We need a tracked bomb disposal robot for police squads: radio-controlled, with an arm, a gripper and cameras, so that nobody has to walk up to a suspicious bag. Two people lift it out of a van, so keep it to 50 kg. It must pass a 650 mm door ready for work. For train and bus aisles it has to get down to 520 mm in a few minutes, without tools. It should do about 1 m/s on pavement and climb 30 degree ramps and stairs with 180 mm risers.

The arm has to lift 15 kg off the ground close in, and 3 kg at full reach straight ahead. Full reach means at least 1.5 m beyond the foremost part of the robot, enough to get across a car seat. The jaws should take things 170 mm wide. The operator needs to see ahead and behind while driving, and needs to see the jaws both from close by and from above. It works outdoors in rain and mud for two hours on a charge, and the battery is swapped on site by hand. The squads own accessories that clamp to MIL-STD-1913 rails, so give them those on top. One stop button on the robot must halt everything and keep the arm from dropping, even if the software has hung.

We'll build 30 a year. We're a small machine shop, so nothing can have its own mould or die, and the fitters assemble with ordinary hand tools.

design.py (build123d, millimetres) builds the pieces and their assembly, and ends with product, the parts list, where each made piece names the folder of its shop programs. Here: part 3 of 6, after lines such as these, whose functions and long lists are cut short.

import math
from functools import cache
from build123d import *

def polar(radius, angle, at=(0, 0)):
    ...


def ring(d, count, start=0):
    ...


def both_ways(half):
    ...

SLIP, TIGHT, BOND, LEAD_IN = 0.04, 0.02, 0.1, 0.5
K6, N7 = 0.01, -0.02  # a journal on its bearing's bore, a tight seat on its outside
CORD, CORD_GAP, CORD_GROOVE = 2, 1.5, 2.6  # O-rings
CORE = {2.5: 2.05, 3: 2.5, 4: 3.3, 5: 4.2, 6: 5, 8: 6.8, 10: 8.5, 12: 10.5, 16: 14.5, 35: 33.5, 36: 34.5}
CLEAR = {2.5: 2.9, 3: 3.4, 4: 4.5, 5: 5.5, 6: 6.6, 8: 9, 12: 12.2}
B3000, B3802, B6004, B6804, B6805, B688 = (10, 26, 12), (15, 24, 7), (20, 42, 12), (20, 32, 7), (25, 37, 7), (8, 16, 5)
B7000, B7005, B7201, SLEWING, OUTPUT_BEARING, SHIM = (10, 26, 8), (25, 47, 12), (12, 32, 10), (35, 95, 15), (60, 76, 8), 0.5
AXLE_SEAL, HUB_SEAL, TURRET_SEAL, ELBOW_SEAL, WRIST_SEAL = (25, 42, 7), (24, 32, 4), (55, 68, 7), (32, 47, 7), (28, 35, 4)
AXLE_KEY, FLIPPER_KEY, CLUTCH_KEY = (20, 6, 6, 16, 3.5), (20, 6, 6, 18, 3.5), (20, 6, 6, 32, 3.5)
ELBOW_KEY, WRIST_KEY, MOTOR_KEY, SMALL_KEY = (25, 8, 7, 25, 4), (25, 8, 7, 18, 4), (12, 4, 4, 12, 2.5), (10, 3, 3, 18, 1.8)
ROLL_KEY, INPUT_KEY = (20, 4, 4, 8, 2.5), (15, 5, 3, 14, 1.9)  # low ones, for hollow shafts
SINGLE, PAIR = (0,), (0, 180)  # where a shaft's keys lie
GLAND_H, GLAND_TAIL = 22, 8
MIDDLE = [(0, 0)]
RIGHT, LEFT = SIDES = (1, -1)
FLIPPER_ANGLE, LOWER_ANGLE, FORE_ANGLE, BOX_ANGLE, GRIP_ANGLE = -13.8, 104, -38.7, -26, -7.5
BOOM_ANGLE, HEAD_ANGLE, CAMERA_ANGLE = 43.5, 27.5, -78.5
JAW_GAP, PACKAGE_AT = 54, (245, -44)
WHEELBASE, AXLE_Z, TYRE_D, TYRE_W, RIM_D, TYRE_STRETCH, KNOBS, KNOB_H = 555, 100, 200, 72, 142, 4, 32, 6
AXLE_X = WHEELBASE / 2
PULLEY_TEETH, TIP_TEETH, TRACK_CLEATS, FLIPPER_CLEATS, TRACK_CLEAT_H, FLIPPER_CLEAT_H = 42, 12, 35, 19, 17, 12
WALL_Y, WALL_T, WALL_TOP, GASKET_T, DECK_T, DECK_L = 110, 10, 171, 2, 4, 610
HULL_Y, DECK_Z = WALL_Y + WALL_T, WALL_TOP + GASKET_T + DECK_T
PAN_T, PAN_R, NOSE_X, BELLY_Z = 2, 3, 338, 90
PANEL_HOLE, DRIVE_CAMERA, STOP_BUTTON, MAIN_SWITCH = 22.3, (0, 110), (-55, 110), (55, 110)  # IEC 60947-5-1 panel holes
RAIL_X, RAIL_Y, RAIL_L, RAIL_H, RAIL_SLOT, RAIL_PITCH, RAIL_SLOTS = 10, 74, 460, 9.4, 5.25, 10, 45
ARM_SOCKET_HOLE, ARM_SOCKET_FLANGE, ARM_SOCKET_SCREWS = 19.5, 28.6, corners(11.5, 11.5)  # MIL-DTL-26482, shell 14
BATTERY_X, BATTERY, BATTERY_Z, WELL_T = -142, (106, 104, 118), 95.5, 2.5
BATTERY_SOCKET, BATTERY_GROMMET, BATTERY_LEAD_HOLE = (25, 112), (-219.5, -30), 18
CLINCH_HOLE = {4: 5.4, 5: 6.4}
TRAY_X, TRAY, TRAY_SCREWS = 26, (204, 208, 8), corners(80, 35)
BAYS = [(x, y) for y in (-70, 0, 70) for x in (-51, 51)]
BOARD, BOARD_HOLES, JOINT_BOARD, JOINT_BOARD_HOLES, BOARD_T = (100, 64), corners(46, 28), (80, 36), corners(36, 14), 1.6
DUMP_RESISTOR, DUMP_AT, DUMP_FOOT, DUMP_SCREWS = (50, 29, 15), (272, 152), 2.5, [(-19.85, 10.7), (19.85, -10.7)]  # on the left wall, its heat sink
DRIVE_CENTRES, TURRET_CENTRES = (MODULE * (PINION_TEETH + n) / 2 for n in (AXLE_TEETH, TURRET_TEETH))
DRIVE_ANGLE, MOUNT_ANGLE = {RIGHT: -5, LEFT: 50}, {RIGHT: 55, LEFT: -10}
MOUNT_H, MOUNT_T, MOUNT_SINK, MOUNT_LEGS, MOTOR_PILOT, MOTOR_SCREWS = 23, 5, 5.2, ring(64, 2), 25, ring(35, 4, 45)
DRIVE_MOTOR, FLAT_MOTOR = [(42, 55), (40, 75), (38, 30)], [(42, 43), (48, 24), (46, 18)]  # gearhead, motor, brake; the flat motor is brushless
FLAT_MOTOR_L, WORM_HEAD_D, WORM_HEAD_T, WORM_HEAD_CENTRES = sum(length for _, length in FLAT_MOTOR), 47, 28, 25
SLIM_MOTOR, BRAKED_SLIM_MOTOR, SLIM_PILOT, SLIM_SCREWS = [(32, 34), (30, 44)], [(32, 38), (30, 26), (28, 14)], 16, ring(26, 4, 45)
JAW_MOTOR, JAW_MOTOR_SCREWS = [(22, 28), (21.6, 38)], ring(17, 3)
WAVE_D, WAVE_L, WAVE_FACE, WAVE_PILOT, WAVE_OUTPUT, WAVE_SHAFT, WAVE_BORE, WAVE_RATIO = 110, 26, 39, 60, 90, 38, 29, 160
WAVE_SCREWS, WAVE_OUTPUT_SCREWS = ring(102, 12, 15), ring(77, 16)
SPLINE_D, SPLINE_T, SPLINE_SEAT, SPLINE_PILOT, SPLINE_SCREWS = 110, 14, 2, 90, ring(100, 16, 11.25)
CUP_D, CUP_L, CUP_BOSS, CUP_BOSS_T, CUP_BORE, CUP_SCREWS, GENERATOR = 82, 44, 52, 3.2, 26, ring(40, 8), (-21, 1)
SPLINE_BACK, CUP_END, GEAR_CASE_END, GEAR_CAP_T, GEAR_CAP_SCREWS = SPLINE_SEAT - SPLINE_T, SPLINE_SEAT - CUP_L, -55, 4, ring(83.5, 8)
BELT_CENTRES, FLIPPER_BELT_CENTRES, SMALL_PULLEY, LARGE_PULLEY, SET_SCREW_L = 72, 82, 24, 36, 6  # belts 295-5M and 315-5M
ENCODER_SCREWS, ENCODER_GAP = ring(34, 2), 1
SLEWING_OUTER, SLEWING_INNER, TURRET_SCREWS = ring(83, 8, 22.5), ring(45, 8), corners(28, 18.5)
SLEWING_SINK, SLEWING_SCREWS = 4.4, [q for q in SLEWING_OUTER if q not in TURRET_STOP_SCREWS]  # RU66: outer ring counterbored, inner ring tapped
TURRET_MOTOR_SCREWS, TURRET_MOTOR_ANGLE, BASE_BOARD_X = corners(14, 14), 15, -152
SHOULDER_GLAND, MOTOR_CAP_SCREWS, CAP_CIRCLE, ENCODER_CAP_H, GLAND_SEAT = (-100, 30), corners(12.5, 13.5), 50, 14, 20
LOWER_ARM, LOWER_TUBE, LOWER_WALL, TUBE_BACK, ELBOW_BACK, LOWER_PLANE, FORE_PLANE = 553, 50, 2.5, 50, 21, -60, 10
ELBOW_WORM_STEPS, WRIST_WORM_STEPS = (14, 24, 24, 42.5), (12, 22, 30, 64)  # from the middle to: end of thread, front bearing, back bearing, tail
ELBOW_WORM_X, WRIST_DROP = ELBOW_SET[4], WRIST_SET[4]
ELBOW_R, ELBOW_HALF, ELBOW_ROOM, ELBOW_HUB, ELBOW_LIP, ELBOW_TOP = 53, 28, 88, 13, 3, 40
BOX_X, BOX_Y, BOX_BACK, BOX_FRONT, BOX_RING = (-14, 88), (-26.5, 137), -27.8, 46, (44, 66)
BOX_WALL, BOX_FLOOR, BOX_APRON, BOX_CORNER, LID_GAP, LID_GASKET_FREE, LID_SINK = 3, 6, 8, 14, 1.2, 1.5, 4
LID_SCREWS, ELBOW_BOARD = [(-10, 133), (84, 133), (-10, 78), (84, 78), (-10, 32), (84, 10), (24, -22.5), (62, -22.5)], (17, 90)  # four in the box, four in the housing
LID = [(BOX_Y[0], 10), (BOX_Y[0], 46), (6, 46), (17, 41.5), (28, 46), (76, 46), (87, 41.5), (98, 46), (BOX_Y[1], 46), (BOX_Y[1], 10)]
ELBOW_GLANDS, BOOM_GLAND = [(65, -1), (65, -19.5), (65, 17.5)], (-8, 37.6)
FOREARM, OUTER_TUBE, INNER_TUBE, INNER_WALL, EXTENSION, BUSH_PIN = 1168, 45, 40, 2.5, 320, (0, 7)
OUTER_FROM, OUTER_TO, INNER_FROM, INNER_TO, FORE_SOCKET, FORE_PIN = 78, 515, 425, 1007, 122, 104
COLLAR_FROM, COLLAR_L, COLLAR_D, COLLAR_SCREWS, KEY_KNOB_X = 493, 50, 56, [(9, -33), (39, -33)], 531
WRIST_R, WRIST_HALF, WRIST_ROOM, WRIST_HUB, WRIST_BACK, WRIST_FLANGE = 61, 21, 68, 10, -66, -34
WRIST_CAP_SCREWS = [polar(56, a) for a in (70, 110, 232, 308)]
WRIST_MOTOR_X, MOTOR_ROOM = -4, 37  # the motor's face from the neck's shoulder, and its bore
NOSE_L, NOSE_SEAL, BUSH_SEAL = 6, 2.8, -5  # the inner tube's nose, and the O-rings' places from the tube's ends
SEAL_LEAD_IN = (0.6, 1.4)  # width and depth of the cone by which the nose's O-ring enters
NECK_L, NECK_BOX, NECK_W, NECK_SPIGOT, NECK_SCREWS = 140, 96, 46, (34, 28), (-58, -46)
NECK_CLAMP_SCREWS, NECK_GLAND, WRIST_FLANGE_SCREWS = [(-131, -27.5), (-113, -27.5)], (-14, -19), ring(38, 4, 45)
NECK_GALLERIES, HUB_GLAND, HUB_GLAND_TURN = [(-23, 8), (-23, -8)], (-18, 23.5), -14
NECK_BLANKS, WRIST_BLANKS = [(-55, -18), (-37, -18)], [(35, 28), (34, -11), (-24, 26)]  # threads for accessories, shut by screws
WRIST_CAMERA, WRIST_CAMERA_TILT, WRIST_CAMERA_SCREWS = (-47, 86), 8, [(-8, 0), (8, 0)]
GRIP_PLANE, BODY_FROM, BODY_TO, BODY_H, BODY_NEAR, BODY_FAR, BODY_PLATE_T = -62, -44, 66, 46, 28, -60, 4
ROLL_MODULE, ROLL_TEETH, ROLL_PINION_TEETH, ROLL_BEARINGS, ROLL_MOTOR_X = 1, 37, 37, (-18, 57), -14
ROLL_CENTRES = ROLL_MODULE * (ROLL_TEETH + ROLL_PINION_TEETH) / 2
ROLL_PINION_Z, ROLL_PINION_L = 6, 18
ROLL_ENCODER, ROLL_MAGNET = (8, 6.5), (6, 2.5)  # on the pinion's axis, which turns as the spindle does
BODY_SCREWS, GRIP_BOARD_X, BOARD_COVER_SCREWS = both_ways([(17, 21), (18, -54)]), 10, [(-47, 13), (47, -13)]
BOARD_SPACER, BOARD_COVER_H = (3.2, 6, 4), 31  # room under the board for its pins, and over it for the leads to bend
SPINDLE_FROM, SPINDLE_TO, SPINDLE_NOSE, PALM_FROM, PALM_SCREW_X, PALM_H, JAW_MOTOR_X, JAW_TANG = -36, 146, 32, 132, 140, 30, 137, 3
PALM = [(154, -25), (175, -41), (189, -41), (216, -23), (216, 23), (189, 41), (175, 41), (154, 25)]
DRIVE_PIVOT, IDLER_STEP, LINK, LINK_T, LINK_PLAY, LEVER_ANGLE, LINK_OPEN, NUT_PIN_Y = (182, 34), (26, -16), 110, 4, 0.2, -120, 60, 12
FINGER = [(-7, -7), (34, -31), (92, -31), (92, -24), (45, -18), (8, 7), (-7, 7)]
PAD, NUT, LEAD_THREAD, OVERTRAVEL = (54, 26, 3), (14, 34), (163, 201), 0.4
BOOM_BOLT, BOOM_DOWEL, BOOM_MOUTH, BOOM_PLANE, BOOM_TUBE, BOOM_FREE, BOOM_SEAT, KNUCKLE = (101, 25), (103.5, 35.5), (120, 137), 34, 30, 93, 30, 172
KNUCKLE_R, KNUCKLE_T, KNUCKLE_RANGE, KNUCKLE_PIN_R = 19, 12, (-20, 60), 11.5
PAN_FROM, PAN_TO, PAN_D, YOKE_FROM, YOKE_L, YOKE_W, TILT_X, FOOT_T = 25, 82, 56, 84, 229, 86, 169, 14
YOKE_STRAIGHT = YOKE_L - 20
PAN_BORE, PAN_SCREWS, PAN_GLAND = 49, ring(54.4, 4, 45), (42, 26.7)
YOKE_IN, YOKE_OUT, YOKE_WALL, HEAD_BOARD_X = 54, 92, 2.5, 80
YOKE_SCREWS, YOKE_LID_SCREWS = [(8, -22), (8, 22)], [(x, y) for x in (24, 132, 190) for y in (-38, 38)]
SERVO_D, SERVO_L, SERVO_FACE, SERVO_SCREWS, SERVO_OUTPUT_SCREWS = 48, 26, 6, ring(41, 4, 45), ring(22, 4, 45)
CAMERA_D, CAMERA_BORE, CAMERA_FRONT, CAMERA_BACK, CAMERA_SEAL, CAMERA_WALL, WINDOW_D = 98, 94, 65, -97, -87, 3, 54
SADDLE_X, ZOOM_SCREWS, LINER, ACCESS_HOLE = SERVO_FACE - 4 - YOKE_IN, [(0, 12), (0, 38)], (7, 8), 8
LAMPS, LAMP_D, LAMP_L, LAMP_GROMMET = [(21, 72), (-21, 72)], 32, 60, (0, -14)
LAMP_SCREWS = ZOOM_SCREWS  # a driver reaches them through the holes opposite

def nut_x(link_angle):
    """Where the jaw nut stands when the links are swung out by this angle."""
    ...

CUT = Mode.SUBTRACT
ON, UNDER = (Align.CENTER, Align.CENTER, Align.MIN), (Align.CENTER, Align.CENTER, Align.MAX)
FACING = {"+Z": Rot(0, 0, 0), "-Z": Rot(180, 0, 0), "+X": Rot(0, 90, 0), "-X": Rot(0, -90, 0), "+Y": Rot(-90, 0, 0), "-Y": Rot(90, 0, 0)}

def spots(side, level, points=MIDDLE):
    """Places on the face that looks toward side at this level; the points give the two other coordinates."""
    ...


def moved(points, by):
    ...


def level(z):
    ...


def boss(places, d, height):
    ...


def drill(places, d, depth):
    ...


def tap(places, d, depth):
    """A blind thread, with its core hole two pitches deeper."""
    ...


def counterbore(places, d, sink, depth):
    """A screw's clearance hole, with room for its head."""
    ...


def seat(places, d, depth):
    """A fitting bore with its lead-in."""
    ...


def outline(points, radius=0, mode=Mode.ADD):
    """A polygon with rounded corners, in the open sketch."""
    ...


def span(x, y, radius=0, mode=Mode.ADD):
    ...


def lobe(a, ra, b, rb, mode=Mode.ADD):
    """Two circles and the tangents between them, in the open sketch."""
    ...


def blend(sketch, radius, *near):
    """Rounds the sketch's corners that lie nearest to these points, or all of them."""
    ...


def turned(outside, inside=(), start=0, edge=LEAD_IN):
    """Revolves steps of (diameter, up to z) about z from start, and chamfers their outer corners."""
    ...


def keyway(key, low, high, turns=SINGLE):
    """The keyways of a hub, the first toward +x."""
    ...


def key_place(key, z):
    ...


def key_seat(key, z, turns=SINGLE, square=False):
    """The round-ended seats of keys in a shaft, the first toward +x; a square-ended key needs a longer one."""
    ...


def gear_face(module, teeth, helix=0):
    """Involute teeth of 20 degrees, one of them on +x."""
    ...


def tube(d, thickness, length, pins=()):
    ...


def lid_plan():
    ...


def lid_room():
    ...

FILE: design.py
def make_elbow_lid():
    """A pad round each screw stands on the housing or the box, and sets the gasket's squeeze."""
    x, y = ELBOW_BOARD
    with BuildPart() as p:
        extrude(level(ELBOW_HALF + LID_GAP) * lid_plan(), BOX_FRONT)
        with BuildSketch(Plane.YZ):
            outline(LID, 8)
        extrude(amount=2 * BOX_X[1], both=True, mode=Mode.INTERSECT)
        boss(spots("+Z", ELBOW_HALF, LID_SCREWS), 5, LID_GAP)
        extrude(level(ELBOW_HALF) * lid_room(), 8, mode=CUT)
        with BuildSketch(level(ELBOW_HALF)):
            span((-4, 78), (y - 31, y + 31), 6)
            span((x - 9, x + 9), (y - 39, y + 39), 3.5)
            span((62.5, 70), (-14, 70), 3.5)
        extrude(amount=12, mode=CUT)
        with BuildSketch(level(ELBOW_HALF)):
            span((62.5, BOX_X[1] - GLAND_TAIL - 2), (BOOM_GLAND[0] - 9, BOOM_GLAND[0] + 10), 5.5)
        extrude(amount=16, mode=CUT)
        drill(spots("+X", BOX_X[1], [BOOM_GLAND]), 12, GLAND_TAIL + 4)
        drill(spots("-Z", ELBOW_HALF), 41, 10)
        drill(spots("+Z", BOX_FRONT, LID_SCREWS), 3.2, BOX_FRONT - ELBOW_HALF)
        drill(spots("+Z", BOX_FRONT, LID_SCREWS), 6, LID_SINK)
        drill(spots("+Z", BOX_FRONT, [BOX_RING]), 12, 10)
        tap(spots("-Z", ELBOW_HALF + 8, moved([q[::-1] for q in JOINT_BOARD_HOLES], ELBOW_BOARD)), 3, 5.5)
        tap(spots("-Z", ELBOW_HALF + 10, ENCODER_SCREWS), 2.5, 4)
    return p.part


def make_outer_tube():
    return tube(OUTER_TUBE, 2, OUTER_TO - OUTER_FROM, [FORE_PIN - OUTER_FROM])


def make_inner_tube():
    with BuildPart() as p:
        add(tube(INNER_TUBE, INNER_WALL, INNER_TO - INNER_FROM))
        with BuildSketch(*spots("-X", -INNER_TUBE / 2, [(0, KEY_KNOB_X - INNER_FROM + EXTENSION / 2)])):  # the key's groove
            SlotCenterToCenter(EXTENSION, 5.2)
        extrude(amount=-1.3, mode=CUT)
        drill(spots("-X", -INNER_TUBE / 2, [BUSH_PIN]), 4 - TIGHT, 2 * INNER_WALL)
    return p.part


def grooved(bore, play, at, end):
    """The steps of a spigot that carries an O-ring in this bore."""
    return [(bore - play, at - CORD_GROOVE / 2), (bore - 2 * CORD_GAP, at + CORD_GROOVE / 2), (bore - play, end)]


def make_tube_nose():
    """Bonded into the inner tube's end, it seals in the wrist motor's bore, behind the slits of the neck's clamp."""
    with BuildPart() as p:
        turned([(INNER_TUBE - 2 * INNER_WALL - BOND, 0), *grooved(MOTOR_ROOM, 0.15, NOSE_SEAL, NOSE_L)], [(31, NOSE_L)], start=-10, edge=0.3)
    return p.part


def make_slide_bush():
    """Its O-ring keeps out what seeps in at the collar."""
    with BuildPart() as p:
        turned([*grooved(OUTER_TUBE - 4, 0.3, BUSH_SEAL, 0), (INNER_TUBE - 2 * INNER_WALL + 0.08, 14)], [(29, 14)], start=-10, edge=0.3)
        drill(spots("-X", -INNER_TUBE / 2, [BUSH_PIN]), 4.2, 8)
    return p.part


def make_collar():
    step = OUTER_TO - COLLAR_FROM
    screws = [(y, z) for z, y in COLLAR_SCREWS]
    with BuildPart() as p:
        with BuildSketch() as section:
            Circle(COLLAR_D / 2)
            span((-10, 10), (-42, 0), 3)
            blend(section, 5.5, (10, -26), (-10, -26))
        extrude(amount=COLLAR_L)
        seat(spots("-Z", 0), OUTER_TUBE, step)
        seat(spots("+Z", COLLAR_L), INNER_TUBE + 0.06, COLLAR_L - step)
        with Locations((0, -42, step + 2)):
            Box(COLLAR_D, 36, 7, mode=CUT)
        Box(2, 50, COLLAR_L, align=(Align.CENTER, Align.MAX, Align.MIN), mode=CUT)
        drill(spots("-X", 0, screws), 5, 12)
        drill(spots("-X", -12, screws), CLEAR[5], 12)
        drill(spots("-X", -20, screws), 9.5, 10.5)
        drill(spots("-X", -COLLAR_D / 2, [(0, KEY_KNOB_X - COLLAR_FROM)]), 8, 10)
        drill(spots("-X", -COLLAR_D / 2, [(0, KEY_KNOB_X - COLLAR_FROM)]), 15, 1.2)
    return p.part


# ================================================================ Wrist
def make_wrist_neck():
    tube_end = INNER_TO - FOREARM - WRIST_BACK
    with BuildPart() as p:
        with BuildSketch(Plane.YZ):
            span((-34, NECK_W / 2), (-WRIST_HALF, WRIST_HALF), 12)
        extrude(amount=-NECK_BOX)
        with BuildSketch(Plane.YZ.offset(-NECK_BOX)) as clamp:
            Circle(NECK_W / 2 - 0.2)
            span((-33.5, 0), (-9, 9), 2)
            blend(clamp, 5.5, (-21, 9), (-21, -9))
        extrude(amount=NECK_BOX - NECK_L)
        boss(spots("+X", 0), NECK_SPIGOT[0] - SLIP, NECK_SPIGOT[1])
        seat(spots("-X", -NECK_L), INNER_TUBE, NECK_L + tube_end)
        drill(spots("-X", tube_end), MOTOR_ROOM, WRIST_MOTOR_X - tube_end)  # the motor's room
        with Locations(*spots("-X", tube_end)):
            Cone(MOTOR_ROOM / 2, MOTOR_ROOM / 2 + SEAL_LEAD_IN[0], SEAL_LEAD_IN[1], align=UNDER, mode=CUT)
        drill(spots("-X", WRIST_MOTOR_X), SLIM_PILOT, NECK_SPIGOT[1] - WRIST_MOTOR_X)
        drill(spots("+X", NECK_SPIGOT[1], SLIM_SCREWS), CLEAR[3], NECK_SPIGOT[1] - WRIST_MOTOR_X)
        drill(spots("+X", NECK_SPIGOT[1], SLIM_SCREWS), 5.9, 3.5)
        with Locations((-NECK_BOX - 3.5, -34, 0)):
            Box(7, 48, NECK_W, mode=CUT)
        with Locations((-NECK_L, 0, 0)):
            Box(NECK_L - NECK_BOX - 3, 40, 3.5, align=(Align.MIN, Align.MAX, Align.CENTER), mode=CUT)
        drill(spots("+Z", 0, NECK_CLAMP_SCREWS), 5, 11)
        drill(spots("+Z", 11, NECK_CLAMP_SCREWS), CLEAR[5], 11)
        drill(spots("+Z", 14, NECK_CLAMP_SCREWS), 9, 5.5)
        drill(spots("+X", 0, NECK_GALLERIES), 14.5, -tube_end - NOSE_L - 2)
        drill(spots("+Z", WRIST_HALF, [NECK_GLAND]), 12, GLAND_TAIL + 4)
        drill(spots("+Z", WRIST_HALF, [NECK_GLAND]), CORE[12], 2 * WRIST_HALF - 5)
        drill(spots("+Z", WRIST_HALF, NECK_BLANKS), 4, 11)
        drill(spots("+Z", NECK_W / 2, [(x - WRIST_BACK, 0) for x in NECK_SCREWS]), 4, NECK_W / 2)
    return p.part


def make_wrist_housing():
    worm_line = [(WRIST_DROP, 0)]
    with BuildPart() as p:
        with BuildSketch() as side:
            Circle(WRIST_R)
            span((WRIST_BACK, 38), (5.4, WRIST_R + 1))
            blend(side, 10, (38, WRIST_R))
            blend(side, 5.5, (38, 48))
            outline([(WRIST_BACK, 5.4), polar(WRIST_R, 198), (0, 0), (0, 5.4)])
        extrude(amount=WRIST_HALF, both=True)
        with BuildSketch(level(-WRIST_HALF)):
            for a, b in ((169, 216), (248, 292), (324, 326), (358, 380)):
                SlotArc(Edge.make_three_point_arc(*[polar(47.5, t) for t in (a, (a + b) / 2, b)]), 21)
        extrude(amount=2 * WRIST_HALF - 2.5, mode=CUT)
        with BuildSketch(level(-WRIST_HALF)):
            span((-33, 33), (36.5, 48), 5.5)
        extrude(amount=5.5, mode=CUT)
        tap(spots("+Z", WRIST_HALF, WRIST_BLANKS), 4, 7.5)
        seat(spots("-Z", -WRIST_HALF), WRIST_ROOM, WRIST_HALF + WRIST_HUB)
        seat(spots("-Z", WRIST_HUB), B6805[1], B6805[2])
        drill(spots("+Z", WRIST_HALF), 34, 4)
        seat(spots("-X", WRIST_BACK, worm_line), NECK_SPIGOT[0], NECK_SPIGOT[1] + 0.4)
        drill(spots("-X", WRIST_BACK, worm_line), B7000[1], WRIST_WORM_STEPS[1] + B7000[2] + SHIM - WRIST_BACK)
        drill(spots("+Z", WRIST_HALF, [(x, WRIST_DROP) for x in NECK_SCREWS]), 4.1, 8)  # close holes: these screws take the worm's thrust
        tap(spots("-Z", -WRIST_HALF, WRIST_CAP_SCREWS) + spots("+Z", WRIST_HALF, ring(CAP_CIRCLE, 4, 22.5 + HUB_GLAND_TURN)), 3, 6)
    return p.part


def wrist_camera_screws():
    return [polar(x, WRIST_CAMERA_TILT, WRIST_CAMERA) for x, _ in WRIST_CAMERA_SCREWS]


def make_camera_bracket():
    with BuildPart() as p:
        with BuildSketch():
            outline([(-64, 33), (-40, 33), (-33, 93), (-61, 90)], 4)
        extrude(amount=2)
        drill(spots("-Z", 0, [(x, WRIST_DROP) for x in NECK_SCREWS] + wrist_camera_screws()), CLEAR[4], 2)
    return p.part


# ================================================================ Gripper
def body_section():
    span((-BODY_H / 2, BODY_H / 2), (BODY_FAR, BODY_NEAR), 5)


def make_gripper_body():
    motor = (0, -ROLL_CENTRES)
    with BuildPart() as p:
        with BuildSketch(Plane.YZ.offset(BODY_FROM)):
            body_section()
        extrude(amount=BODY_TO - BODY_FROM)
        with BuildSketch(Plane.YZ.offset(BODY_FROM)):
            lobe((0, 0), 21, motor, 20)
            lobe((0, 0), 20, (0, 20.5), 5.5)
        extrude(amount=ROLL_BEARINGS[0] - BODY_FROM, mode=CUT)
        seat(spots("+X", BODY_TO), B6805[1], BODY_TO - ROLL_BEARINGS[0])
        drill(spots("+X", BODY_TO, [motor]), 34, BODY_TO - ROLL_MOTOR_X)
        drill(spots("-X", ROLL_BEARINGS[0], [motor]), SLIM_PILOT, 4)
        drill(spots("-X", ROLL_BEARINGS[0], moved(SLIM_SCREWS, motor)), CLEAR[3], 4)
        drill(spots("-X", ROLL_BEARINGS[0], [(0, 22.6)]), 6.2, -ROLL_BEARINGS[0])
        seat(spots("+Z", BODY_NEAR), 20, 2.2)
        drill(spots("+Z", BODY_NEAR), 14, 8.6)
        tap(spots("+Z", BODY_NEAR, WRIST_FLANGE_SCREWS), 5, 8)
        tap(spots("-X", BODY_FROM, BODY_SCREWS) + spots("+X", BODY_TO, BODY_SCREWS), 3, 7)
        tap(spots("-Z", BODY_FAR, moved(JOINT_BOARD_HOLES + BOARD_COVER_SCREWS, (GRIP_BOARD_X, 0))), 3, 5.2)
        drill(spots("-Z", BODY_FAR, moved(both_ways([(46, 0)]), (GRIP_BOARD_X, 0))), 9, 7)
    return p.part


def make_bearing_spacer():
    """Bonded into the body's straight bore, it is the shoulder of both roll bearings."""
    with BuildPart() as p:
        turned([(B6805[1] - BOND, ROLL_BEARINGS[1])], [(34, ROLL_BEARINGS[1])], start=ROLL_BEARINGS[0] + B6805[2], edge=0.3)
    return p.part


def body_plate(bore, sensor=False):
    with BuildPart() as p:
        with BuildSketch():
            body_section()
        extrude(amount=BODY_PLATE_T)
        drill(spots("-Z", 0, BODY_SCREWS), CLEAR[3], BODY_PLATE_T)
        drill(spots("-Z", 0), bore, BODY_PLATE_T)
        if sensor:
            drill(spots("-Z", 0, [(0, -ROLL_CENTRES)]), ROLL_ENCODER[0] + BOND, BODY_PLATE_T)
    return p.part


def make_seal_plate():
    return body_plate(WRIST_SEAL[1])


def make_end_plate():
    return body_plate(5.2, sensor=True)


def make_board_cover():
    with BuildPart() as p:
        with BuildSketch():
            RectangleRounded(106, 42, 4)
        extrude(amount=BOARD_COVER_H)
        chamfer(p.edges().group_by(Axis.Z)[-1], 1.5)
        with BuildSketch():
            RectangleRounded(102, 38, 2)
            for x, y in BOARD_COVER_SCREWS:
                span((x - 4.5, x + 4.5), (-y - 6.5, -y + 6.5), mode=CUT)
        extrude(amount=BOARD_COVER_H - 2, mode=CUT)
        drill(spots("-Z", 0, [(x, -y) for x, y in BOARD_COVER_SCREWS]), CLEAR[3], BOARD_COVER_H)
    return p.part


def make_spindle():
    gear, front = ROLL_BEARINGS[0] - 10, ROLL_BEARINGS[1] + B6805[2]
    with BuildPart() as p:
        turned([(20, gear - 1.5), (18.4, gear + 0.5), (ROLL_KEY[0], ROLL_BEARINGS[0] + 0.5), (B6805[0] + K6, front), (WRIST_SEAL[0], front + 7), (33, PALM_FROM - 0.5), (SPINDLE_NOSE - SLIP, SPINDLE_TO)],
               [(12.5, 70), (24, SPINDLE_TO)], start=SPINDLE_FROM)
        key_seat(ROLL_KEY, gear + 5.5, PAIR)
        drill(spots("+Y", SPINDLE_NOSE / 2, [(0, PALM_SCREW_X)]), 4, SPINDLE_NOSE)
    return p.part


def make_roll_gear():
    with BuildPart() as p:
        extrude(gear_face(ROLL_MODULE, ROLL_TEETH), 8)
        turned([(28, 10)], edge=0)
        seat(spots("+Z", 10), ROLL_KEY[0] + TIGHT, 10)
        keyway(ROLL_KEY, 0, 10, PAIR)
    return p.part


def make_roll_pinion():
    """Its hub takes the whole key: 68 MPa on the flank at the rated torque, 136 at the peak."""
    with BuildPart() as p:
        extrude(gear_face(ROLL_MODULE, ROLL_PINION_TEETH), 8)
        turned([(20, ROLL_PINION_L)], start=6)
        seat(spots("-Z", 0), SMALL_KEY[0] + SLIP, ROLL_PINION_L)
        keyway(SMALL_KEY, 0, ROLL_PINION_L)
    return p.part


def make_grip_motor_flange():
    """The tips of the palm's two screws key it to the spindle."""
    tips = [(0, PALM_SCREW_X - JAW_MOTOR_X)]
    with BuildPart() as p:
        turned([(24 + TIGHT, 6)], [(11, 6)], edge=0.3)
        drill(spots("+Y", 12.5, tips) + spots("-Y", -12.5, tips), 4.1, 2.6)
        drill(spots("+Z", 6, JAW_MOTOR_SCREWS), CLEAR[2.5], 6)
        drill(spots("+Z", 6, JAW_MOTOR_SCREWS), 4.7, 2.7)
    return p.part


def make_palm():
    pivots = [(x, s * y) for s in SIDES for x, y in (DRIVE_PIVOT, *moved([DRIVE_PIVOT], IDLER_STEP))]
    with BuildPart() as p:
        with BuildSketch():
            outline(PALM, 5)
            with Locations((DRIVE_PIVOT[0] - OVERTRAVEL / 2, 0)):
                RectangleRounded(nut_x(LINK_OPEN) - nut_x(0) + NUT[0] + OVERTRAVEL + 0.1, NUT[1] + 0.2, 3.2, mode=CUT)
        extrude(amount=PALM_H / 2, both=True)
        boss(spots("+X", PALM_FROM), 38, PALM[0][0] - PALM_FROM)
        seat(spots("-X", PALM_FROM), SPINDLE_NOSE, SPINDLE_TO - PALM_FROM)
        drill(spots("-X", SPINDLE_TO), B3000[1], B3000[2])
        drill(spots("-X", SPINDLE_TO), 18, B3000[2] + 6)
        drill(spots("+X", PALM[3][0]), 6.2, 16)
        drill(spots("+Z", PALM_H / 2, pivots), 6.03, PALM_H)
        screws = spots("+Z", 19, [(PALM_SCREW_X, 0)]) + spots("-Z", -19, [(PALM_SCREW_X, 0)])
        drill(screws, 4.1, 6)
        drill(screws, 8.2, 0.5)
    return p.part


def make_lead_screw():
    """Its collar takes the pull of gripping, a DIN 471 circlip the push of opening."""
    journal, clip = B3000[0] + K6, SPINDLE_TO + B3000[2]
    with BuildPart() as p:
        turned([(9.5, SPINDLE_TO - 2.5), (14, SPINDLE_TO), (journal, clip), (9.6, clip + 1.1), (journal, clip + 2.3),
                (7.7, LEAD_THREAD[0]), (10, LEAD_THREAD[1]), (6, 215)], start=JAW_MOTOR_X + 0.5)
        with Locations((0, 0, JAW_MOTOR_X)):
            Box(12, JAW_TANG + 0.1, 6, align=ON, mode=CUT)
    return p.part


def make_lead_nut():
    with BuildPart() as p:
        with BuildSketch():
            RectangleRounded(*NUT, 3.5)
        extrude(amount=PALM_H / 2, both=True)
        drill(spots("+X", 7), 10, 14)
        drill(spots("+Z", PALM_H / 2, [(0, s * NUT_PIN_Y) for s in SIDES]), 5 - TIGHT, PALM_H)
    return p.part


def make_drive_link():
    near = DRIVE_PIVOT[1] - NUT_PIN_Y
    far = near / math.cos(math.radians(LINK_OPEN / 2)) + 0.3
    with BuildPart() as p:
        with BuildSketch():
            lobe((0, 0), 10, (LINK, 0), 6.5)
            lobe((0, 0), 9.5, polar(far, LEVER_ANGLE), 6)
            lobe(polar(near - 0.3, LEVER_ANGLE), 2.55, polar(far, LEVER_ANGLE), 2.55, CUT)
        extrude(amount=LINK_T)
        fillet(p.edges().filter_by(Axis.Z).sort_by_distance((6, -10, LINK_T / 2))[0], 6)
        drill(spots("-Z", 0, [(0, 0), (LINK, 0)]), 6 - TIGHT, LINK_T)
    return p.part


def make_idler_link():
    with BuildPart() as p:
        with BuildSketch():
            lobe((0, 0), 6, (LINK, 0), 6)
        extrude(amount=LINK_T)
        drill(spots("-Z", 0, [(0, 0), (LINK, 0)]), 6 - TIGHT, LINK_T)
    return p.part


def make_finger():
    with BuildPart() as p:
        with BuildSketch():
            outline(FINGER, 3)
        extrude(amount=PALM_H / 2, both=True)
        drill(spots("+Z", PALM_H / 2, [(0, 0), IDLER_STEP]), 6.03, PALM_H)
        drill(spots("+Z", PALM_H / 2, [(13, -7.5)]), 13, PALM_H)
    return p.part


def make_jaw_pad():
    with BuildPart() as p:
        Box(*PAD, align=ON)
    return p.part


# ================================================================ Camera boom and head
def on_boom(point):
    """A point of the elbow housing in the boom's coordinates."""
    x, y = point[0] - BOOM_MOUTH[0], point[1] - BOOM_MOUTH[1]
    return polar(y, 90 + BOX_ANGLE - BOOM_ANGLE, polar(x, BOX_ANGLE - BOOM_ANGLE))


def make_boom_bracket():
    back = -BOOM_SEAT - 6
    with BuildPart() as p:
        with BuildSketch() as arm:
            lobe(on_boom(BOOM_BOLT), 12, (back + 5, 1), 10)
            span((back, back + 15), (-17, 17))
            blend(arm, 3.5, (back, 11), (back, -12))
        extrude(amount=BOOM_PLANE - ELBOW_HALF, both=True)
        boss(spots("-X", 0), BOOM_TUBE + 7, -back)
        seat(spots("+X", 0), BOOM_TUBE + BOND, BOOM_SEAT)
        drill(spots("+Z", 6, [on_boom(BOOM_BOLT)]), 8.4, 12)
        drill(spots("+Z", 6, [on_boom(BOOM_DOWEL)]), 4.1, 12)
    return p.part


def make_boom_tube():
    return tube(BOOM_TUBE, 2, BOOM_FREE + 2 * BOOM_SEAT)


def knuckle_ear(way):
    """Cuts one half of the knuckle from a round end: it points along z this way, and lies on the other side of x."""
    shoulder = KNUCKLE_R + 3
    with BuildSketch(Plane.XZ) as flats:
        span((0, way * 20), (-way * shoulder, way * shoulder))
        span((-way * KNUCKLE_T, -way * 20), (-way * shoulder, way * shoulder))
    extrude(flats.sketch, 20, both=True, mode=CUT)
    with BuildSketch(Plane.YZ) as end:
        span((-20, 20), (0, way * shoulder))
        Circle(KNUCKLE_R, mode=CUT)
    extrude(end.sketch, 20, both=True, mode=CUT)


def make_knuckle_socket():
    start = BOOM_FREE - KNUCKLE
    stops = [HEAD_ANGLE - BOOM_ANGLE + 180 + a for a in (KNUCKLE_RANGE[0], sum(KNUCKLE_RANGE) / 2, KNUCKLE_RANGE[1])]
    with BuildPart() as p:
        turned([(36, start + 24), (38, start + 36), (36, KNUCKLE_R + 1)], [(BOOM_TUBE + BOND, start + BOOM_SEAT), (25, start + 48), (0, KNUCKLE_R + 1)], start=start)
        knuckle_ear(1)
        drill(spots("+X", 0), 8.4, KNUCKLE_T)
        with BuildSketch(Plane.YZ):  # the stop pin's groove
            SlotArc(Edge.make_three_point_arc(*[polar(KNUCKLE_PIN_R, a)[::-1] for a in stops]), 4.2)
        extrude(amount=-4.5, mode=CUT)
    return p.part


def make_pan_base():
    with BuildPart() as p:
        turned([(36, KNUCKLE_R + 3), (PAN_D + 4, PAN_FROM), (PAN_BORE - 0.15, PAN_FROM + 3)], start=-KNUCKLE_R - 1)
        knuckle_ear(-1)
        drill(spots("-X", 0), 8, KNUCKLE_T)
        drill(spots("-X", 0, [(0, -KNUCKLE_PIN_R)]), 4 - TIGHT, KNUCKLE_T)
        drill(spots("+Z", PAN_FROM, PAN_SCREWS), CLEAR[3], 3)
    return p.part


def servo_face(z, at=(0, 0)):
    """The holes in a wall of 4 that a servo actuator sits behind; the wall's outside lies at z."""
    side = "+Z" if at == (0, 0) else "-Z"
    drill(spots(side, z, moved(SERVO_SCREWS, at)), CLEAR[3], 4)
    drill(spots(side, z, moved(SERVO_SCREWS, at)), 6.2, 1)


def make_pan_housing():
    z, y = PAN_GLAND
    with BuildPart() as p:
        turned([(PAN_D + 4, PAN_FROM + 8), (PAN_D, PAN_TO)], [(PAN_BORE, PAN_TO - 4), (31, PAN_TO)], start=PAN_FROM)
        servo_face(PAN_TO)
        tap(spots("-Z", PAN_FROM, PAN_SCREWS), 3, 5.8)
        drill(spots("+Y", y, [(0, z)]), CLEAR[12], 5)
        drill(spots("-Y", y, [(0, z)]), 17.5, 3)
    return p.part

def make_yoke_foot():
    with BuildPart() as p:
        with BuildSketch(Plane.YZ) as plan:
            span((-YOKE_W / 2, YOKE_W / 2), (-32, YOKE_IN))
            blend(plan, 14, (-YOKE_W / 2, -32), (YOKE_W / 2, -32))
        extrude(amount=FOOT_T)
        with BuildSketch(Plane.YZ):
            for s in SIDES:
                span((s * 17, s * 39.5), (-28, 37), 10.5)
        extrude(amount=FOOT_T - 2.5, mode=CUT)
        drill(spots("+X", FOOT_T, SERVO_OUTPUT_SCREWS), CLEAR[3], FOOT_T)
        drill(spots("+X", FOOT_T, SERVO_OUTPUT_SCREWS), 6.2, 4)
        drill(spots("-X", 0), 11, FOOT_T - 2)
        drill(spots("+Z", YOKE_IN, [(7.5, 0)]), LINER[1], YOKE_IN)
        tap(spots("+Z", YOKE_IN, YOKE_SCREWS), 5, 10)
    return p.part


def yoke_side():
    with BuildSketch() as side:
        with BuildLine():
            Polyline((YOKE_STRAIGHT, YOKE_W / 2), (0, YOKE_W / 2), (0, -YOKE_W / 2), (YOKE_STRAIGHT, -YOKE_W / 2))
            ThreePointArc((YOKE_STRAIGHT, -YOKE_W / 2), (YOKE_L, 0), (YOKE_STRAIGHT, YOKE_W / 2))
        make_face()
        fillet(side.vertices(), 4)
    return side.sketch


def make_yoke_arm():
    depth = YOKE_OUT - YOKE_IN
    with BuildPart() as p:
        extrude(yoke_side(), depth)
        with BuildSketch(level(4)) as room:
            span((YOKE_WALL, YOKE_STRAIGHT), (YOKE_WALL - YOKE_W / 2, YOKE_W / 2 - YOKE_WALL))
            with Locations(*[Location(q, math.copysign(90, q[1])) for q in YOKE_LID_SCREWS]):
                Circle(4, mode=CUT)
            blend(room, 5.5)
        extrude(amount=depth, mode=CUT)
        boss(spots("+Z", 4, moved(JOINT_BOARD_HOLES, (HEAD_BOARD_X, 0))), 6.6, 5)
        tap(spots("+Z", 9, moved(JOINT_BOARD_HOLES, (HEAD_BOARD_X, 0))), 3, 5.5)
        tap(spots("+Z", depth, YOKE_LID_SCREWS), 3, 7.5)
        servo_face(0, (TILT_X, 0))
        for points, d in (([(TILT_X, 0)], 31), (YOKE_SCREWS, CLEAR[5]), ([(7.5, 0)], LINER[1])):
            drill(spots("-Z", 0, points), d, 4)
    return p.part


def make_yoke_lid():
    with BuildPart() as p:
        extrude(yoke_side(), 2)
        drill(spots("-Z", 0, YOKE_LID_SCREWS), CLEAR[3], 2)
    return p.part


def round_camera(side, points=MIDDLE):
    return spots(side, CAMERA_D / 2 * (1 if side[0] == "+" else -1), points)


def camera_lid_screws():
    return [q for side in ("+Y", "-Y") for q in round_camera(side, [(0, CAMERA_BACK + 4.5)])]


def make_camera_shell():
    """It looks along +z; its -x side sits on the tilt actuator, whose screws go in through the plugged holes opposite."""
    with BuildPart() as p:
        turned([(CAMERA_D, CAMERA_FRONT)], [(CAMERA_BORE, CAMERA_FRONT - CAMERA_WALL), (WINDOW_D - 12, CAMERA_FRONT)], start=CAMERA_BACK)
        for places, d in ((round_camera("-X", SERVO_OUTPUT_SCREWS) + camera_lid_screws(), CLEAR[3]), (round_camera("-X"), LINER[1]), (round_camera("-Y", ZOOM_SCREWS), CLEAR[4]),
                          (round_camera("+Y", [LAMP_GROMMET]), 10.2), (round_camera("+Y", LAMP_SCREWS), CLEAR[3]), (round_camera("+X", SERVO_OUTPUT_SCREWS), ACCESS_HOLE)):
            drill(places, d, 5)
    return p.part


def make_camera_lid():
    spigot, end = CAMERA_BORE - 0.15, CAMERA_BACK + 14
    with BuildPart() as p:
        turned([(CAMERA_D, CAMERA_BACK), (spigot, CAMERA_SEAL - CORD_GROOVE / 2), (CAMERA_BORE - 2 * CORD_GAP, CAMERA_SEAL + CORD_GROOVE / 2), (spigot, end)],
               [(0, CAMERA_BACK - 2), (CAMERA_BORE - 10, end)], start=CAMERA_BACK - 4)
        drill(camera_lid_screws(), 3, 10)
    return p.part


def saddle(x, half, mode):
    """One of the two blocks that clamp the shell's wall to the tilt actuator."""
    with BuildPart() as p:
        with BuildSketch():
            span(x, (-half, half))
            Circle((CAMERA_D if mode == CUT else CAMERA_BORE) / 2, mode=mode)
        extrude(amount=half, both=True)
        drill(spots("-X", SADDLE_X, SERVO_OUTPUT_SCREWS), CLEAR[3], 10)
        drill(spots("-X", SADDLE_X), LINER[1], 10)
    return p.part


def make_tilt_saddle():
    return saddle((SADDLE_X, 0), 17, CUT)


def make_backing_plate():
    return saddle((SADDLE_X, SADDLE_X + 10), 13, Mode.INTERSECT)


def make_camera_cradle():
    with BuildPart() as p:
        with BuildSketch(level(ZOOM_SCREWS[0][1] - 7)):
            span((-7, 7), (-CAMERA_D, -28))
            Circle(CAMERA_BORE / 2, mode=Mode.INTERSECT)
        extrude(amount=math.dist(*ZOOM_SCREWS) + 14)
        drill(round_camera("-Y", ZOOM_SCREWS), CLEAR[4], CAMERA_D / 2)
    return p.part


def make_lamp_holder():
    radius = LAMP_D / 2 + 2.5
    top = LAMPS[0][1] + radius
    with BuildPart() as p:
        with BuildSketch(level(CAMERA_FRONT)) as section:
            lobe(LAMPS[0], radius, LAMPS[1], radius)
            span((-14, 14), (0, LAMPS[0][1]))
            blend(section, 5.5, *both_ways([(14, top - 2 * radius)]))
            Circle(CAMERA_D / 2, mode=CUT)
        extrude(amount=-LAMP_L)
        seat(spots("+Z", CAMERA_FRONT, LAMPS), LAMP_D + BOND, LAMP_L)
        tap(spots("-Y", CAMERA_D / 2 - 1, LAMP_SCREWS), 3, 9)
    return p.part


# ================================================================ Standard parts
CAP_HEAD, BUTTON_HEAD = {2.5: (4.5, 2), 3: (5.5, 2.5), 4: (7, 3), 5: (8.5, 4), 6: (10, 5), 8: (13, 6)}, {3: (5.7, 2), 4: (7.6, 2.5), 5: (9.5, 3), 8: (14, 5)}


@cache
def screw(d, length, button=False):
    """ISO 4762, or ISO 7380 with a button head."""
    (head, key), height = (BUTTON_HEAD if button else CAP_HEAD)[d], 0.55 * d if button else d
    top = [(head / 2, 0.08 * d), (0.45 * head, 0.22 * d), (0.2 * head + 0.1, height)] if button else [(head / 2, height)]
    with BuildPart() as p:
        with BuildSketch(Plane.XZ):
            outline([(0, -length), (0.38 * d, -length), (d / 2, 0.12 * d - length), (d / 2, 0), (head / 2, 0), *top, (0, height)])
        revolve()
        with BuildSketch(level(height)):
            RegularPolygon(key / 2, 6, major_radius=False)
        extrude(amount=-0.55 * height, mode=CUT)
    return p.part


def button(d, length):
    return screw(d, length, True)


@cache
def annulus(bore, d, width):
    with BuildPart() as p:
        turned([(d, width)], [(bore, width)], edge=0)
    return p.part


def inner_ring(size):
    return annulus(size[0], size[0] + 0.32 * (size[1] - size[0]), size[2])


def outer_ring(size):
    return annulus(size[0] + 0.32 * (size[1] - size[0]) + 0.5, size[1], size[2])


def pin(d, length):
    with BuildPart() as p:
        turned([(d, length)], edge=d / 10)
    return p.part


def key(size):
    with BuildPart() as p:
        with BuildSketch():
            SlotOverall(size[3], size[1])
        extrude(amount=size[2])
    return p.part


def hexagon(across_flats, low, high):
    with BuildSketch(level(low)) as section:
        RegularPolygon(across_flats / 2, 6, major_radius=False)
    extrude(section.sketch, high - low)


def lock_nut(thread, face, d, height):
    with BuildPart() as p:
        turned([(face, 1), (d, height)], [(thread, height)], edge=0)
        with PolarLocations(d / 2, 4):
            Box(4, 4, height, align=ON, mode=CUT)
    return p.part


def disc_spring(size, height):
    """Drawn as it sits."""
    bore, d, thickness = size
    with BuildPart() as p:
        with BuildSketch(Plane.XZ):
            outline([(d / 2, 0), (d / 2, thickness), (bore / 2 + 1, height), (bore / 2, height), (bore / 2, height - thickness), (d / 2 - 1, 0)])
        revolve()
    return p.part


def make_flipper_key():
    with BuildPart() as p:
        Box(FLIPPER_KEY[3], *FLIPPER_KEY[1:3], align=ON)
    return p.part


def nut(d, across_flats, height):
    with BuildPart() as p:
        hexagon(across_flats, 0, height)
        drill(spots("-Z", 0), d, height)
    return p.part


def gland(cable_d, cables=MIDDLE, thread=12):
    """Its seal is drawn shut on its cables."""
    with BuildPart() as p:
        turned([(thread, 5.5), (thread + 4.7, 17), (thread + 2, GLAND_H)], start=-GLAND_TAIL)
        hexagon(1.25 * thread, 0, 3.5)
        drill(spots("-Z", -GLAND_TAIL, cables), cable_d, GLAND_H + GLAND_TAIL)
        drill(spots("-Z", -GLAND_TAIL), thread - 4, 13)
    return p.part


def stepped(outside, inside=(), start=0, edge=LEAD_IN):
    with BuildPart() as p:
        turned(outside, inside, start, edge)
    return p.part


def make_grommet():
    return stepped([(10.1, 0), (13, 3), (7, 8)], [(3, 8)], -3)


def make_split_grommet():
    """The battery's plug passes its hole."""
    return stepped([(BATTERY_LEAD_HOLE + 0.3, 0), (22, 2)], [(7, 2)], -DECK_T)


def make_access_plug():
    return stepped([(ACCESS_HOLE + 1, 0), (11, 1.5)], start=-4.5)


def make_vent():
    return stepped([(12, 0), (20, 4)], [(0, 2), (12, 4)], -6)


def make_thumb_screw():
    return stepped([(5, 0), (10, 8), (15, 15)], start=-30)


def blind_nut(d):
    return stepped([(CLINCH_HOLE[d], 0), (d + 3.8, 3.2), (d + 1.6, 1.4 * d + 4.2)], [(d, 5.7), (0, 1.4 * d + 4.2)], -1.4, 0)


def make_circlip():
    with BuildPart() as p:
        turned([(13.2, 1)], [(9.6, 1)], edge=0)
        Box(7, 1.5, 1, align=(Align.MIN, Align.CENTER, Align.MIN), mode=CUT)
    return p.part


def o_ring(bore):
    with BuildPart() as p:
        Torus((bore + CORD) / 2, CORD / 2)
    return p.part


def set_screw(d, length):
    with BuildPart() as p:
        turned([(d, 0)], start=-length, edge=0.15 * d)
        with BuildSketch():
            RegularPolygon(d / 4, 6, major_radius=False)
        extrude(amount=-0.55 * d, mode=CUT)
    return p.part


def make_key_knob():
    return stepped([(5, -6), (8, 0), (14, 10), (34, 22)], start=-7.9, edge=0.3)


def make_clamp_lever():
    with BuildPart() as p:
        turned([(8, 0), (17, 22)], start=-23)
        with BuildSketch(level(14)):
            lobe((0, 0), 7, (-62, 0), 5)
        extrude(amount=7)
        drill(spots("+Z", 22), 10, 2)
        add(Pos(0, 0, 20) * button(4, 6))
    return p.part


def make_cable_strap():
    with BuildPart() as p:
        with BuildSketch():
            lobe((0, 0), LOWER_TUBE / 2 + 2, (-15, 0), 19)
            lobe((0, 0), LOWER_TUBE / 2, (-15, 0), 17, CUT)
        extrude(amount=18)
    return p.part


# ================================================================ Bought units
def gearmotor(stages, pilot, screws, thread):
    """Gearhead, motor and brake lie behind the mounting face, z = 0."""
    ends = [-sum(length for _, length in stages[:k]) for k in range(len(stages) + 1)]
    turned([(d, z) for (d, _), z in zip(stages, ends)][::-1] + [(pilot - SLIP, 2)] * bool(pilot), start=ends[-1])
    drill(spots("+Z", 2), stages[0][0] // 8 * 2 + 2.1, 10)
    drill(spots("+Z", 0, screws), thread, 8)


def make_drive_motor():
    with BuildPart() as p:
        gearmotor(DRIVE_MOTOR, MOTOR_PILOT, MOTOR_SCREWS, 4)
    return p.part


@cache
def make_flat_motor():
    with BuildPart() as p:
        gearmotor(FLAT_MOTOR, MOTOR_PILOT, MOTOR_SCREWS, 4)
        drill(spots("-Z", -FLAT_MOTOR_L, MOTOR_CAP_SCREWS), 3, 8)
    return p.part


def slim_motor(stages):
    with BuildPart() as p:
        gearmotor(stages, SLIM_PILOT, SLIM_SCREWS, 3)
    return p.part


def make_grip_motor():
    with BuildPart() as p:
        gearmotor(JAW_MOTOR, 0, JAW_MOTOR_SCREWS, 2.5)
    return p.part


def make_turret_motor():
    """A worm head; the motor and its planetary stage lie on the worm's axis."""
    worm_line = Rot(0, 0, -TURRET_MOTOR_ANGLE) * spots("-X", 0, [(-WORM_HEAD_CENTRES, -WORM_HEAD_T / 2 + 0.5)])[0]
    with BuildPart() as p:
        boss(spots("-Z", 0), WORM_HEAD_D, WORM_HEAD_T)
        boss([worm_line * Pos(0, 0, -18)], 22, 38)
        boss([worm_line * Pos(0, 0, 20)], 28, 85)
        drill(spots("+Z", 0), 12.1, 8)
        drill(spots("-Z", -WORM_HEAD_T, TURRET_MOTOR_SCREWS), 4, 9)
    return p.part


def keyed_shaft(size, length):
    with BuildPart() as p:
        turned([(size[0], length)], start=-7.9, edge=0.3)
        add(key_place(size, length - size[3] / 2 - 0.4) * key(size))
    return p.part


def tang_shaft(d, plain, tang, thickness):
    with BuildPart() as p:
        turned([(d, plain + tang)], start=-7.9, edge=0)
        with Locations(*[(0, s * (d + thickness) / 2, plain) for s in SIDES]):
            Box(d, d, tang, align=ON, mode=CUT)
    return p.part


def make_reducer_housing():
    with BuildPart() as p:
        turned([(WAVE_D, 0), (WAVE_PILOT - SLIP, 3)], [(WAVE_OUTPUT + 0.1, -20), (WAVE_SHAFT + 0.1, 3)], start=-WAVE_L)
        drill(spots("+Z", 0, WAVE_SCREWS), CLEAR[4], WAVE_L)
    return p.part


def make_reducer_output():
    with BuildPart() as p:
        turned([(WAVE_OUTPUT, -20.05)], [(WAVE_BORE, -20.05)], start=-WAVE_FACE)
        drill(spots("-Z", -WAVE_FACE, WAVE_OUTPUT_SCREWS), 4, 8)
    return p.part


def make_reducer_input():
    return stepped([(WAVE_SHAFT, 23)], [(WAVE_BORE, 23)], -19.9)


def make_circular_spline():
    with BuildPart() as p:
        turned([(SPLINE_PILOT - TIGHT, SPLINE_BACK), (SPLINE_D, SPLINE_SEAT)], [(CUP_D + 0.1, SPLINE_SEAT)], start=SPLINE_BACK - 3)
        drill(spots("+Z", SPLINE_SEAT, SPLINE_SCREWS), CLEAR[5], SPLINE_T)
    return p.part


def make_flexspline():
    floor = CUP_END + CUP_BOSS_T
    with BuildPart() as p:
        turned([(CUP_BOSS, floor - 0.5), (CUP_D, GENERATOR[1])], [(CUP_BORE, floor), (CUP_D - 0.8, GENERATOR[1])], start=CUP_END, edge=0)
        drill(spots("+Z", floor, CUP_SCREWS), CLEAR[8], CUP_BOSS_T)
    return p.part


def make_wave_generator():
    with BuildPart() as p:
        turned([(26, SPLINE_BACK), (CUP_D - 0.85, GENERATOR[1])], [(INPUT_KEY[0], GENERATOR[1])], start=GENERATOR[0])
        keyway(INPUT_KEY, *GENERATOR)
    return p.part


def on_pulley(radius):
    return spots("+Y", radius, [(0, 6)])


def timing_pulley(teeth, bore, flanged):
    d = round(teeth * 5 / math.pi - 1.14, 2)
    turned([(d, 12)], edge=0)
    drill(spots("-Z", 0, ring(d - 1, teeth)), 3, 12)
    for z in (0, 11) * flanged:
        boss(spots("+Z", z), d + 5, 1)
    drill(spots("-Z", 0), bore - TIGHT, 12)
    drill(on_pulley(d / 2), 4, d / 2)


def make_motor_pulley():
    with BuildPart() as p:
        timing_pulley(SMALL_PULLEY, MOTOR_KEY[0], True)
        keyway(MOTOR_KEY, 0, 12)
    return p.part


def make_hollow_pulley():
    with BuildPart() as p:
        timing_pulley(LARGE_PULLEY, WAVE_SHAFT, False)
    return p.part


def make_input_pulley():
    with BuildPart() as p:
        timing_pulley(LARGE_PULLEY, B3802[0], False)
        turned([(17.6, 0)], [(B3802[0] - TIGHT, 0)], start=-4, edge=0)
    return p.part


def timing_belt(centres):
    large, small = (round(n * 5 / math.pi - 1.14, 2) / 2 for n in (LARGE_PULLEY, SMALL_PULLEY))
    with BuildPart() as p:  # its teeth are left off
        with BuildSketch():
            lobe((0, 0), large + 1.7, (centres, 0), small + 1.7)
            lobe((0, 0), large, (centres, 0), small, CUT)
        extrude(amount=9)
    return p.part


def make_slewing_inner_ring():
    with BuildPart() as p:
        turned([(66, SLEWING[2])], [(SLEWING[0], SLEWING[2])])
        drill(spots("-Z", 0, SLEWING_INNER), 4, SLEWING[2])
    return p.part


def make_slewing_outer_ring():
    with BuildPart() as p:
        turned([(SLEWING[1], SLEWING[2])], [(66.1, SLEWING[2])])
        counterbore(spots("-Z", 0, SLEWING_OUTER), 4, SLEWING_SINK, SLEWING[2])
    return p.part


def make_encoder():
    with BuildPart() as p:
        turned([(40, 3)], [(22, 3)], edge=0)
        drill(spots("-Z", 0, ENCODER_SCREWS), CLEAR[2.5], 3)
    return p.part


def make_servo_case():
    with BuildPart() as p:
        turned([(SERVO_D, 0)], [(9, -10), (30.1, 0)], start=-SERVO_L)
        drill(spots("+Z", 0, SERVO_SCREWS), 3, 8)
    return p.part


def make_servo_output():
    with BuildPart() as p:
        turned([(30, SERVO_FACE)], [(9, SERVO_FACE)], start=-9.95)
        drill(spots("+Z", SERVO_FACE, SERVO_OUTPUT_SCREWS), 3, 8)
    return p.part


def make_battery():
    with BuildPart() as p:
        with BuildSketch():
            RectangleRounded(*BATTERY[:2], 6)
        extrude(amount=BATTERY[2])
        add(spots("-X", -BATTERY[0] / 2, [BATTERY_SOCKET])[0] * make_battery_plug(), mode=CUT)
    return p.part


def make_battery_plug():
    with BuildPart() as p:
        with BuildSketch(level(-7.5)):
            outline([(-4, -8), (4, -8), (4, 5.5), (1.5, 8), (-1.5, 8), (-4, 5.5)])
        extrude(amount=22)
    return p.part


def module_case(height):
    with BuildPart() as p:
        Box(*BOARD, 1.5, align=ON)
        Box(BOARD[0] - 18, BOARD[1], height, align=ON)
        drill(spots("-Z", 0, BOARD_HOLES), CLEAR[3], 1.5)
    return p.part


def make_dump_resistor():
    length, width, height = DUMP_RESISTOR
    with BuildPart() as p:
        Box(length, width, DUMP_FOOT, align=ON)
        Box(length, height, height, align=ON)
        drill(spots("-Z", 0, DUMP_SCREWS), 3.2, DUMP_FOOT)
    return p.part


def make_driving_camera():
    return stepped([(22, 0), (40, 14)], [(0, 11), (24, 14)], -16)


def make_stop_button():
    return stepped([(19, -12), (22, 0), (30, 5), (18, 12), (32, 22)], start=-14.5)


def make_main_switch():
    return stepped([(19, -12), (22, 0), (30, 5), (20, 14)], start=-14.5)


def make_antenna():
    return stepped([(10, 0), (17, 30), (14, 150), (10, 175), (7, 232), (9, 241)], start=-10)


def make_arm_socket():
    with BuildPart() as p:
        turned([(ARM_SOCKET_HOLE - 0.5, 0), (22, 24)], start=-9)
        with BuildSketch():
            RectangleRounded(ARM_SOCKET_FLANGE, ARM_SOCKET_FLANGE, 2.5)
        extrude(amount=2)
        drill(spots("-Z", 0, ARM_SOCKET_SCREWS), 3.2, 2)
    return p.part


def make_arm_plug():
    return stepped([(28, 34), (22, 48), (16, 62), (11, 74)], [(22, 24), (0, 74)], 12)


def make_wrist_camera():
    with BuildPart() as p:
        turned([(9, -31), (33, -22), (31, -21), (35, 33)], [(0, 30), (27, 33)], start=-39, edge=1.1)
        hexagon(12, -35, -31)
        Box(WRIST_HALF, 12, 28, align=(Align.MAX, Align.CENTER, Align.CENTER))
        drill(spots("-X", -WRIST_HALF, [(y, z) for z, y in WRIST_CAMERA_SCREWS]), 4, 8)
    return p.part


def make_zoom_camera():
    with BuildPart() as p:
        with Locations((0, 0, 5)):
            Box(50, 56, 80)
        turned([(42, 57)])
        drill(spots("-Y", -28, ZOOM_SCREWS), 4, 8)
    return p.part


def make_lamp():
    return stepped([(LAMP_D, LAMP_L)], [(0, LAMP_L - 2), (LAMP_D - 5, LAMP_L)])


def make_training_package():
    """An inert, solid dummy load; its top block lies on the jaws' links."""
    ledge = (PALM_H / 2 + LINK_PLAY + LINK_T - PACKAGE_AT[1]) / math.cos(math.radians(GRIP_ANGLE)) + 35 * math.tan(math.radians(GRIP_ANGLE))
    with BuildPart() as p:
        boss(spots("+X", 0), JAW_GAP - 1, 252)
        with BuildSketch(Plane.XZ):
            span((95, 256), (16, 52), 5)
        extrude(amount=JAW_GAP / 2, both=True)
        with BuildSketch(Plane.XZ):
            span((35, 122), (16, 82))
        extrude(amount=20, both=True)
        with BuildSketch(Plane.XZ):
            span((35, 122), (ledge, 82))
        extrude(amount=40, both=True)
    return p.part


# ================================================================ Frames
def turn(angle):
    return Rot(0, 0, angle)


def lift(z):
    return Pos(0, 0, z)


def each(frames, *places):
    """Every place in every frame."""
    found = frames if isinstance(frames, list) else [frames]
    for more in places:
        found = [f * q for f in found for q in (more if isinstance(more, list) else [more])]
    return found


WORLD, SIDE, OVER, ALONG = Location(), FACING["-Y"], FACING["-Z"], FACING["+X"]
DECK = lift(DECK_Z)
TRAY_AT = Pos(TRAY_X, 0, BELLY_Z + PAN_T)
BAY = each(TRAY_AT, spots("+Z", TRAY[2], BAYS))
BATTERY_PLUG = Pos(BATTERY_X, 0, BATTERY_Z) * spots("-X", -BATTERY[0] / 2, [BATTERY_SOCKET])[0]
DUMP = SIDE * Pos(*DUMP_AT, -WALL_Y)
RAILS = spots("+Z", DECK_Z, [(RAIL_X, -s * RAIL_Y) for s in SIDES])
PANELS = spots("+X", NOSE_X, [DRIVE_CAMERA]) + spots("-X", -NOSE_X, [DRIVE_CAMERA, STOP_BUTTON, MAIN_SWITCH])

# On each axle z points outward; the right side comes first
HALF_TOOTH = 180 / PULLEY_TEETH
REAR, FRONT = ([Pos(x, 0, AXLE_Z) * Rot(90 * s, 0, 0) for s in SIDES] for x in (-AXLE_X, AXLE_X))
REAR_AXLE = each(REAR, turn(HALF_TOOTH))
HUBS = REAR_AXLE + FRONT
DRIVE_LINE = [f * Pos(*polar(DRIVE_CENTRES, s * DRIVE_ANGLE[s]), WALL_Y - MOUNT_H) for f, s in zip(REAR, SIDES)]
DRIVE = [f * turn(s * MOUNT_ANGLE[s]) for f, s in zip(DRIVE_LINE, SIDES)]
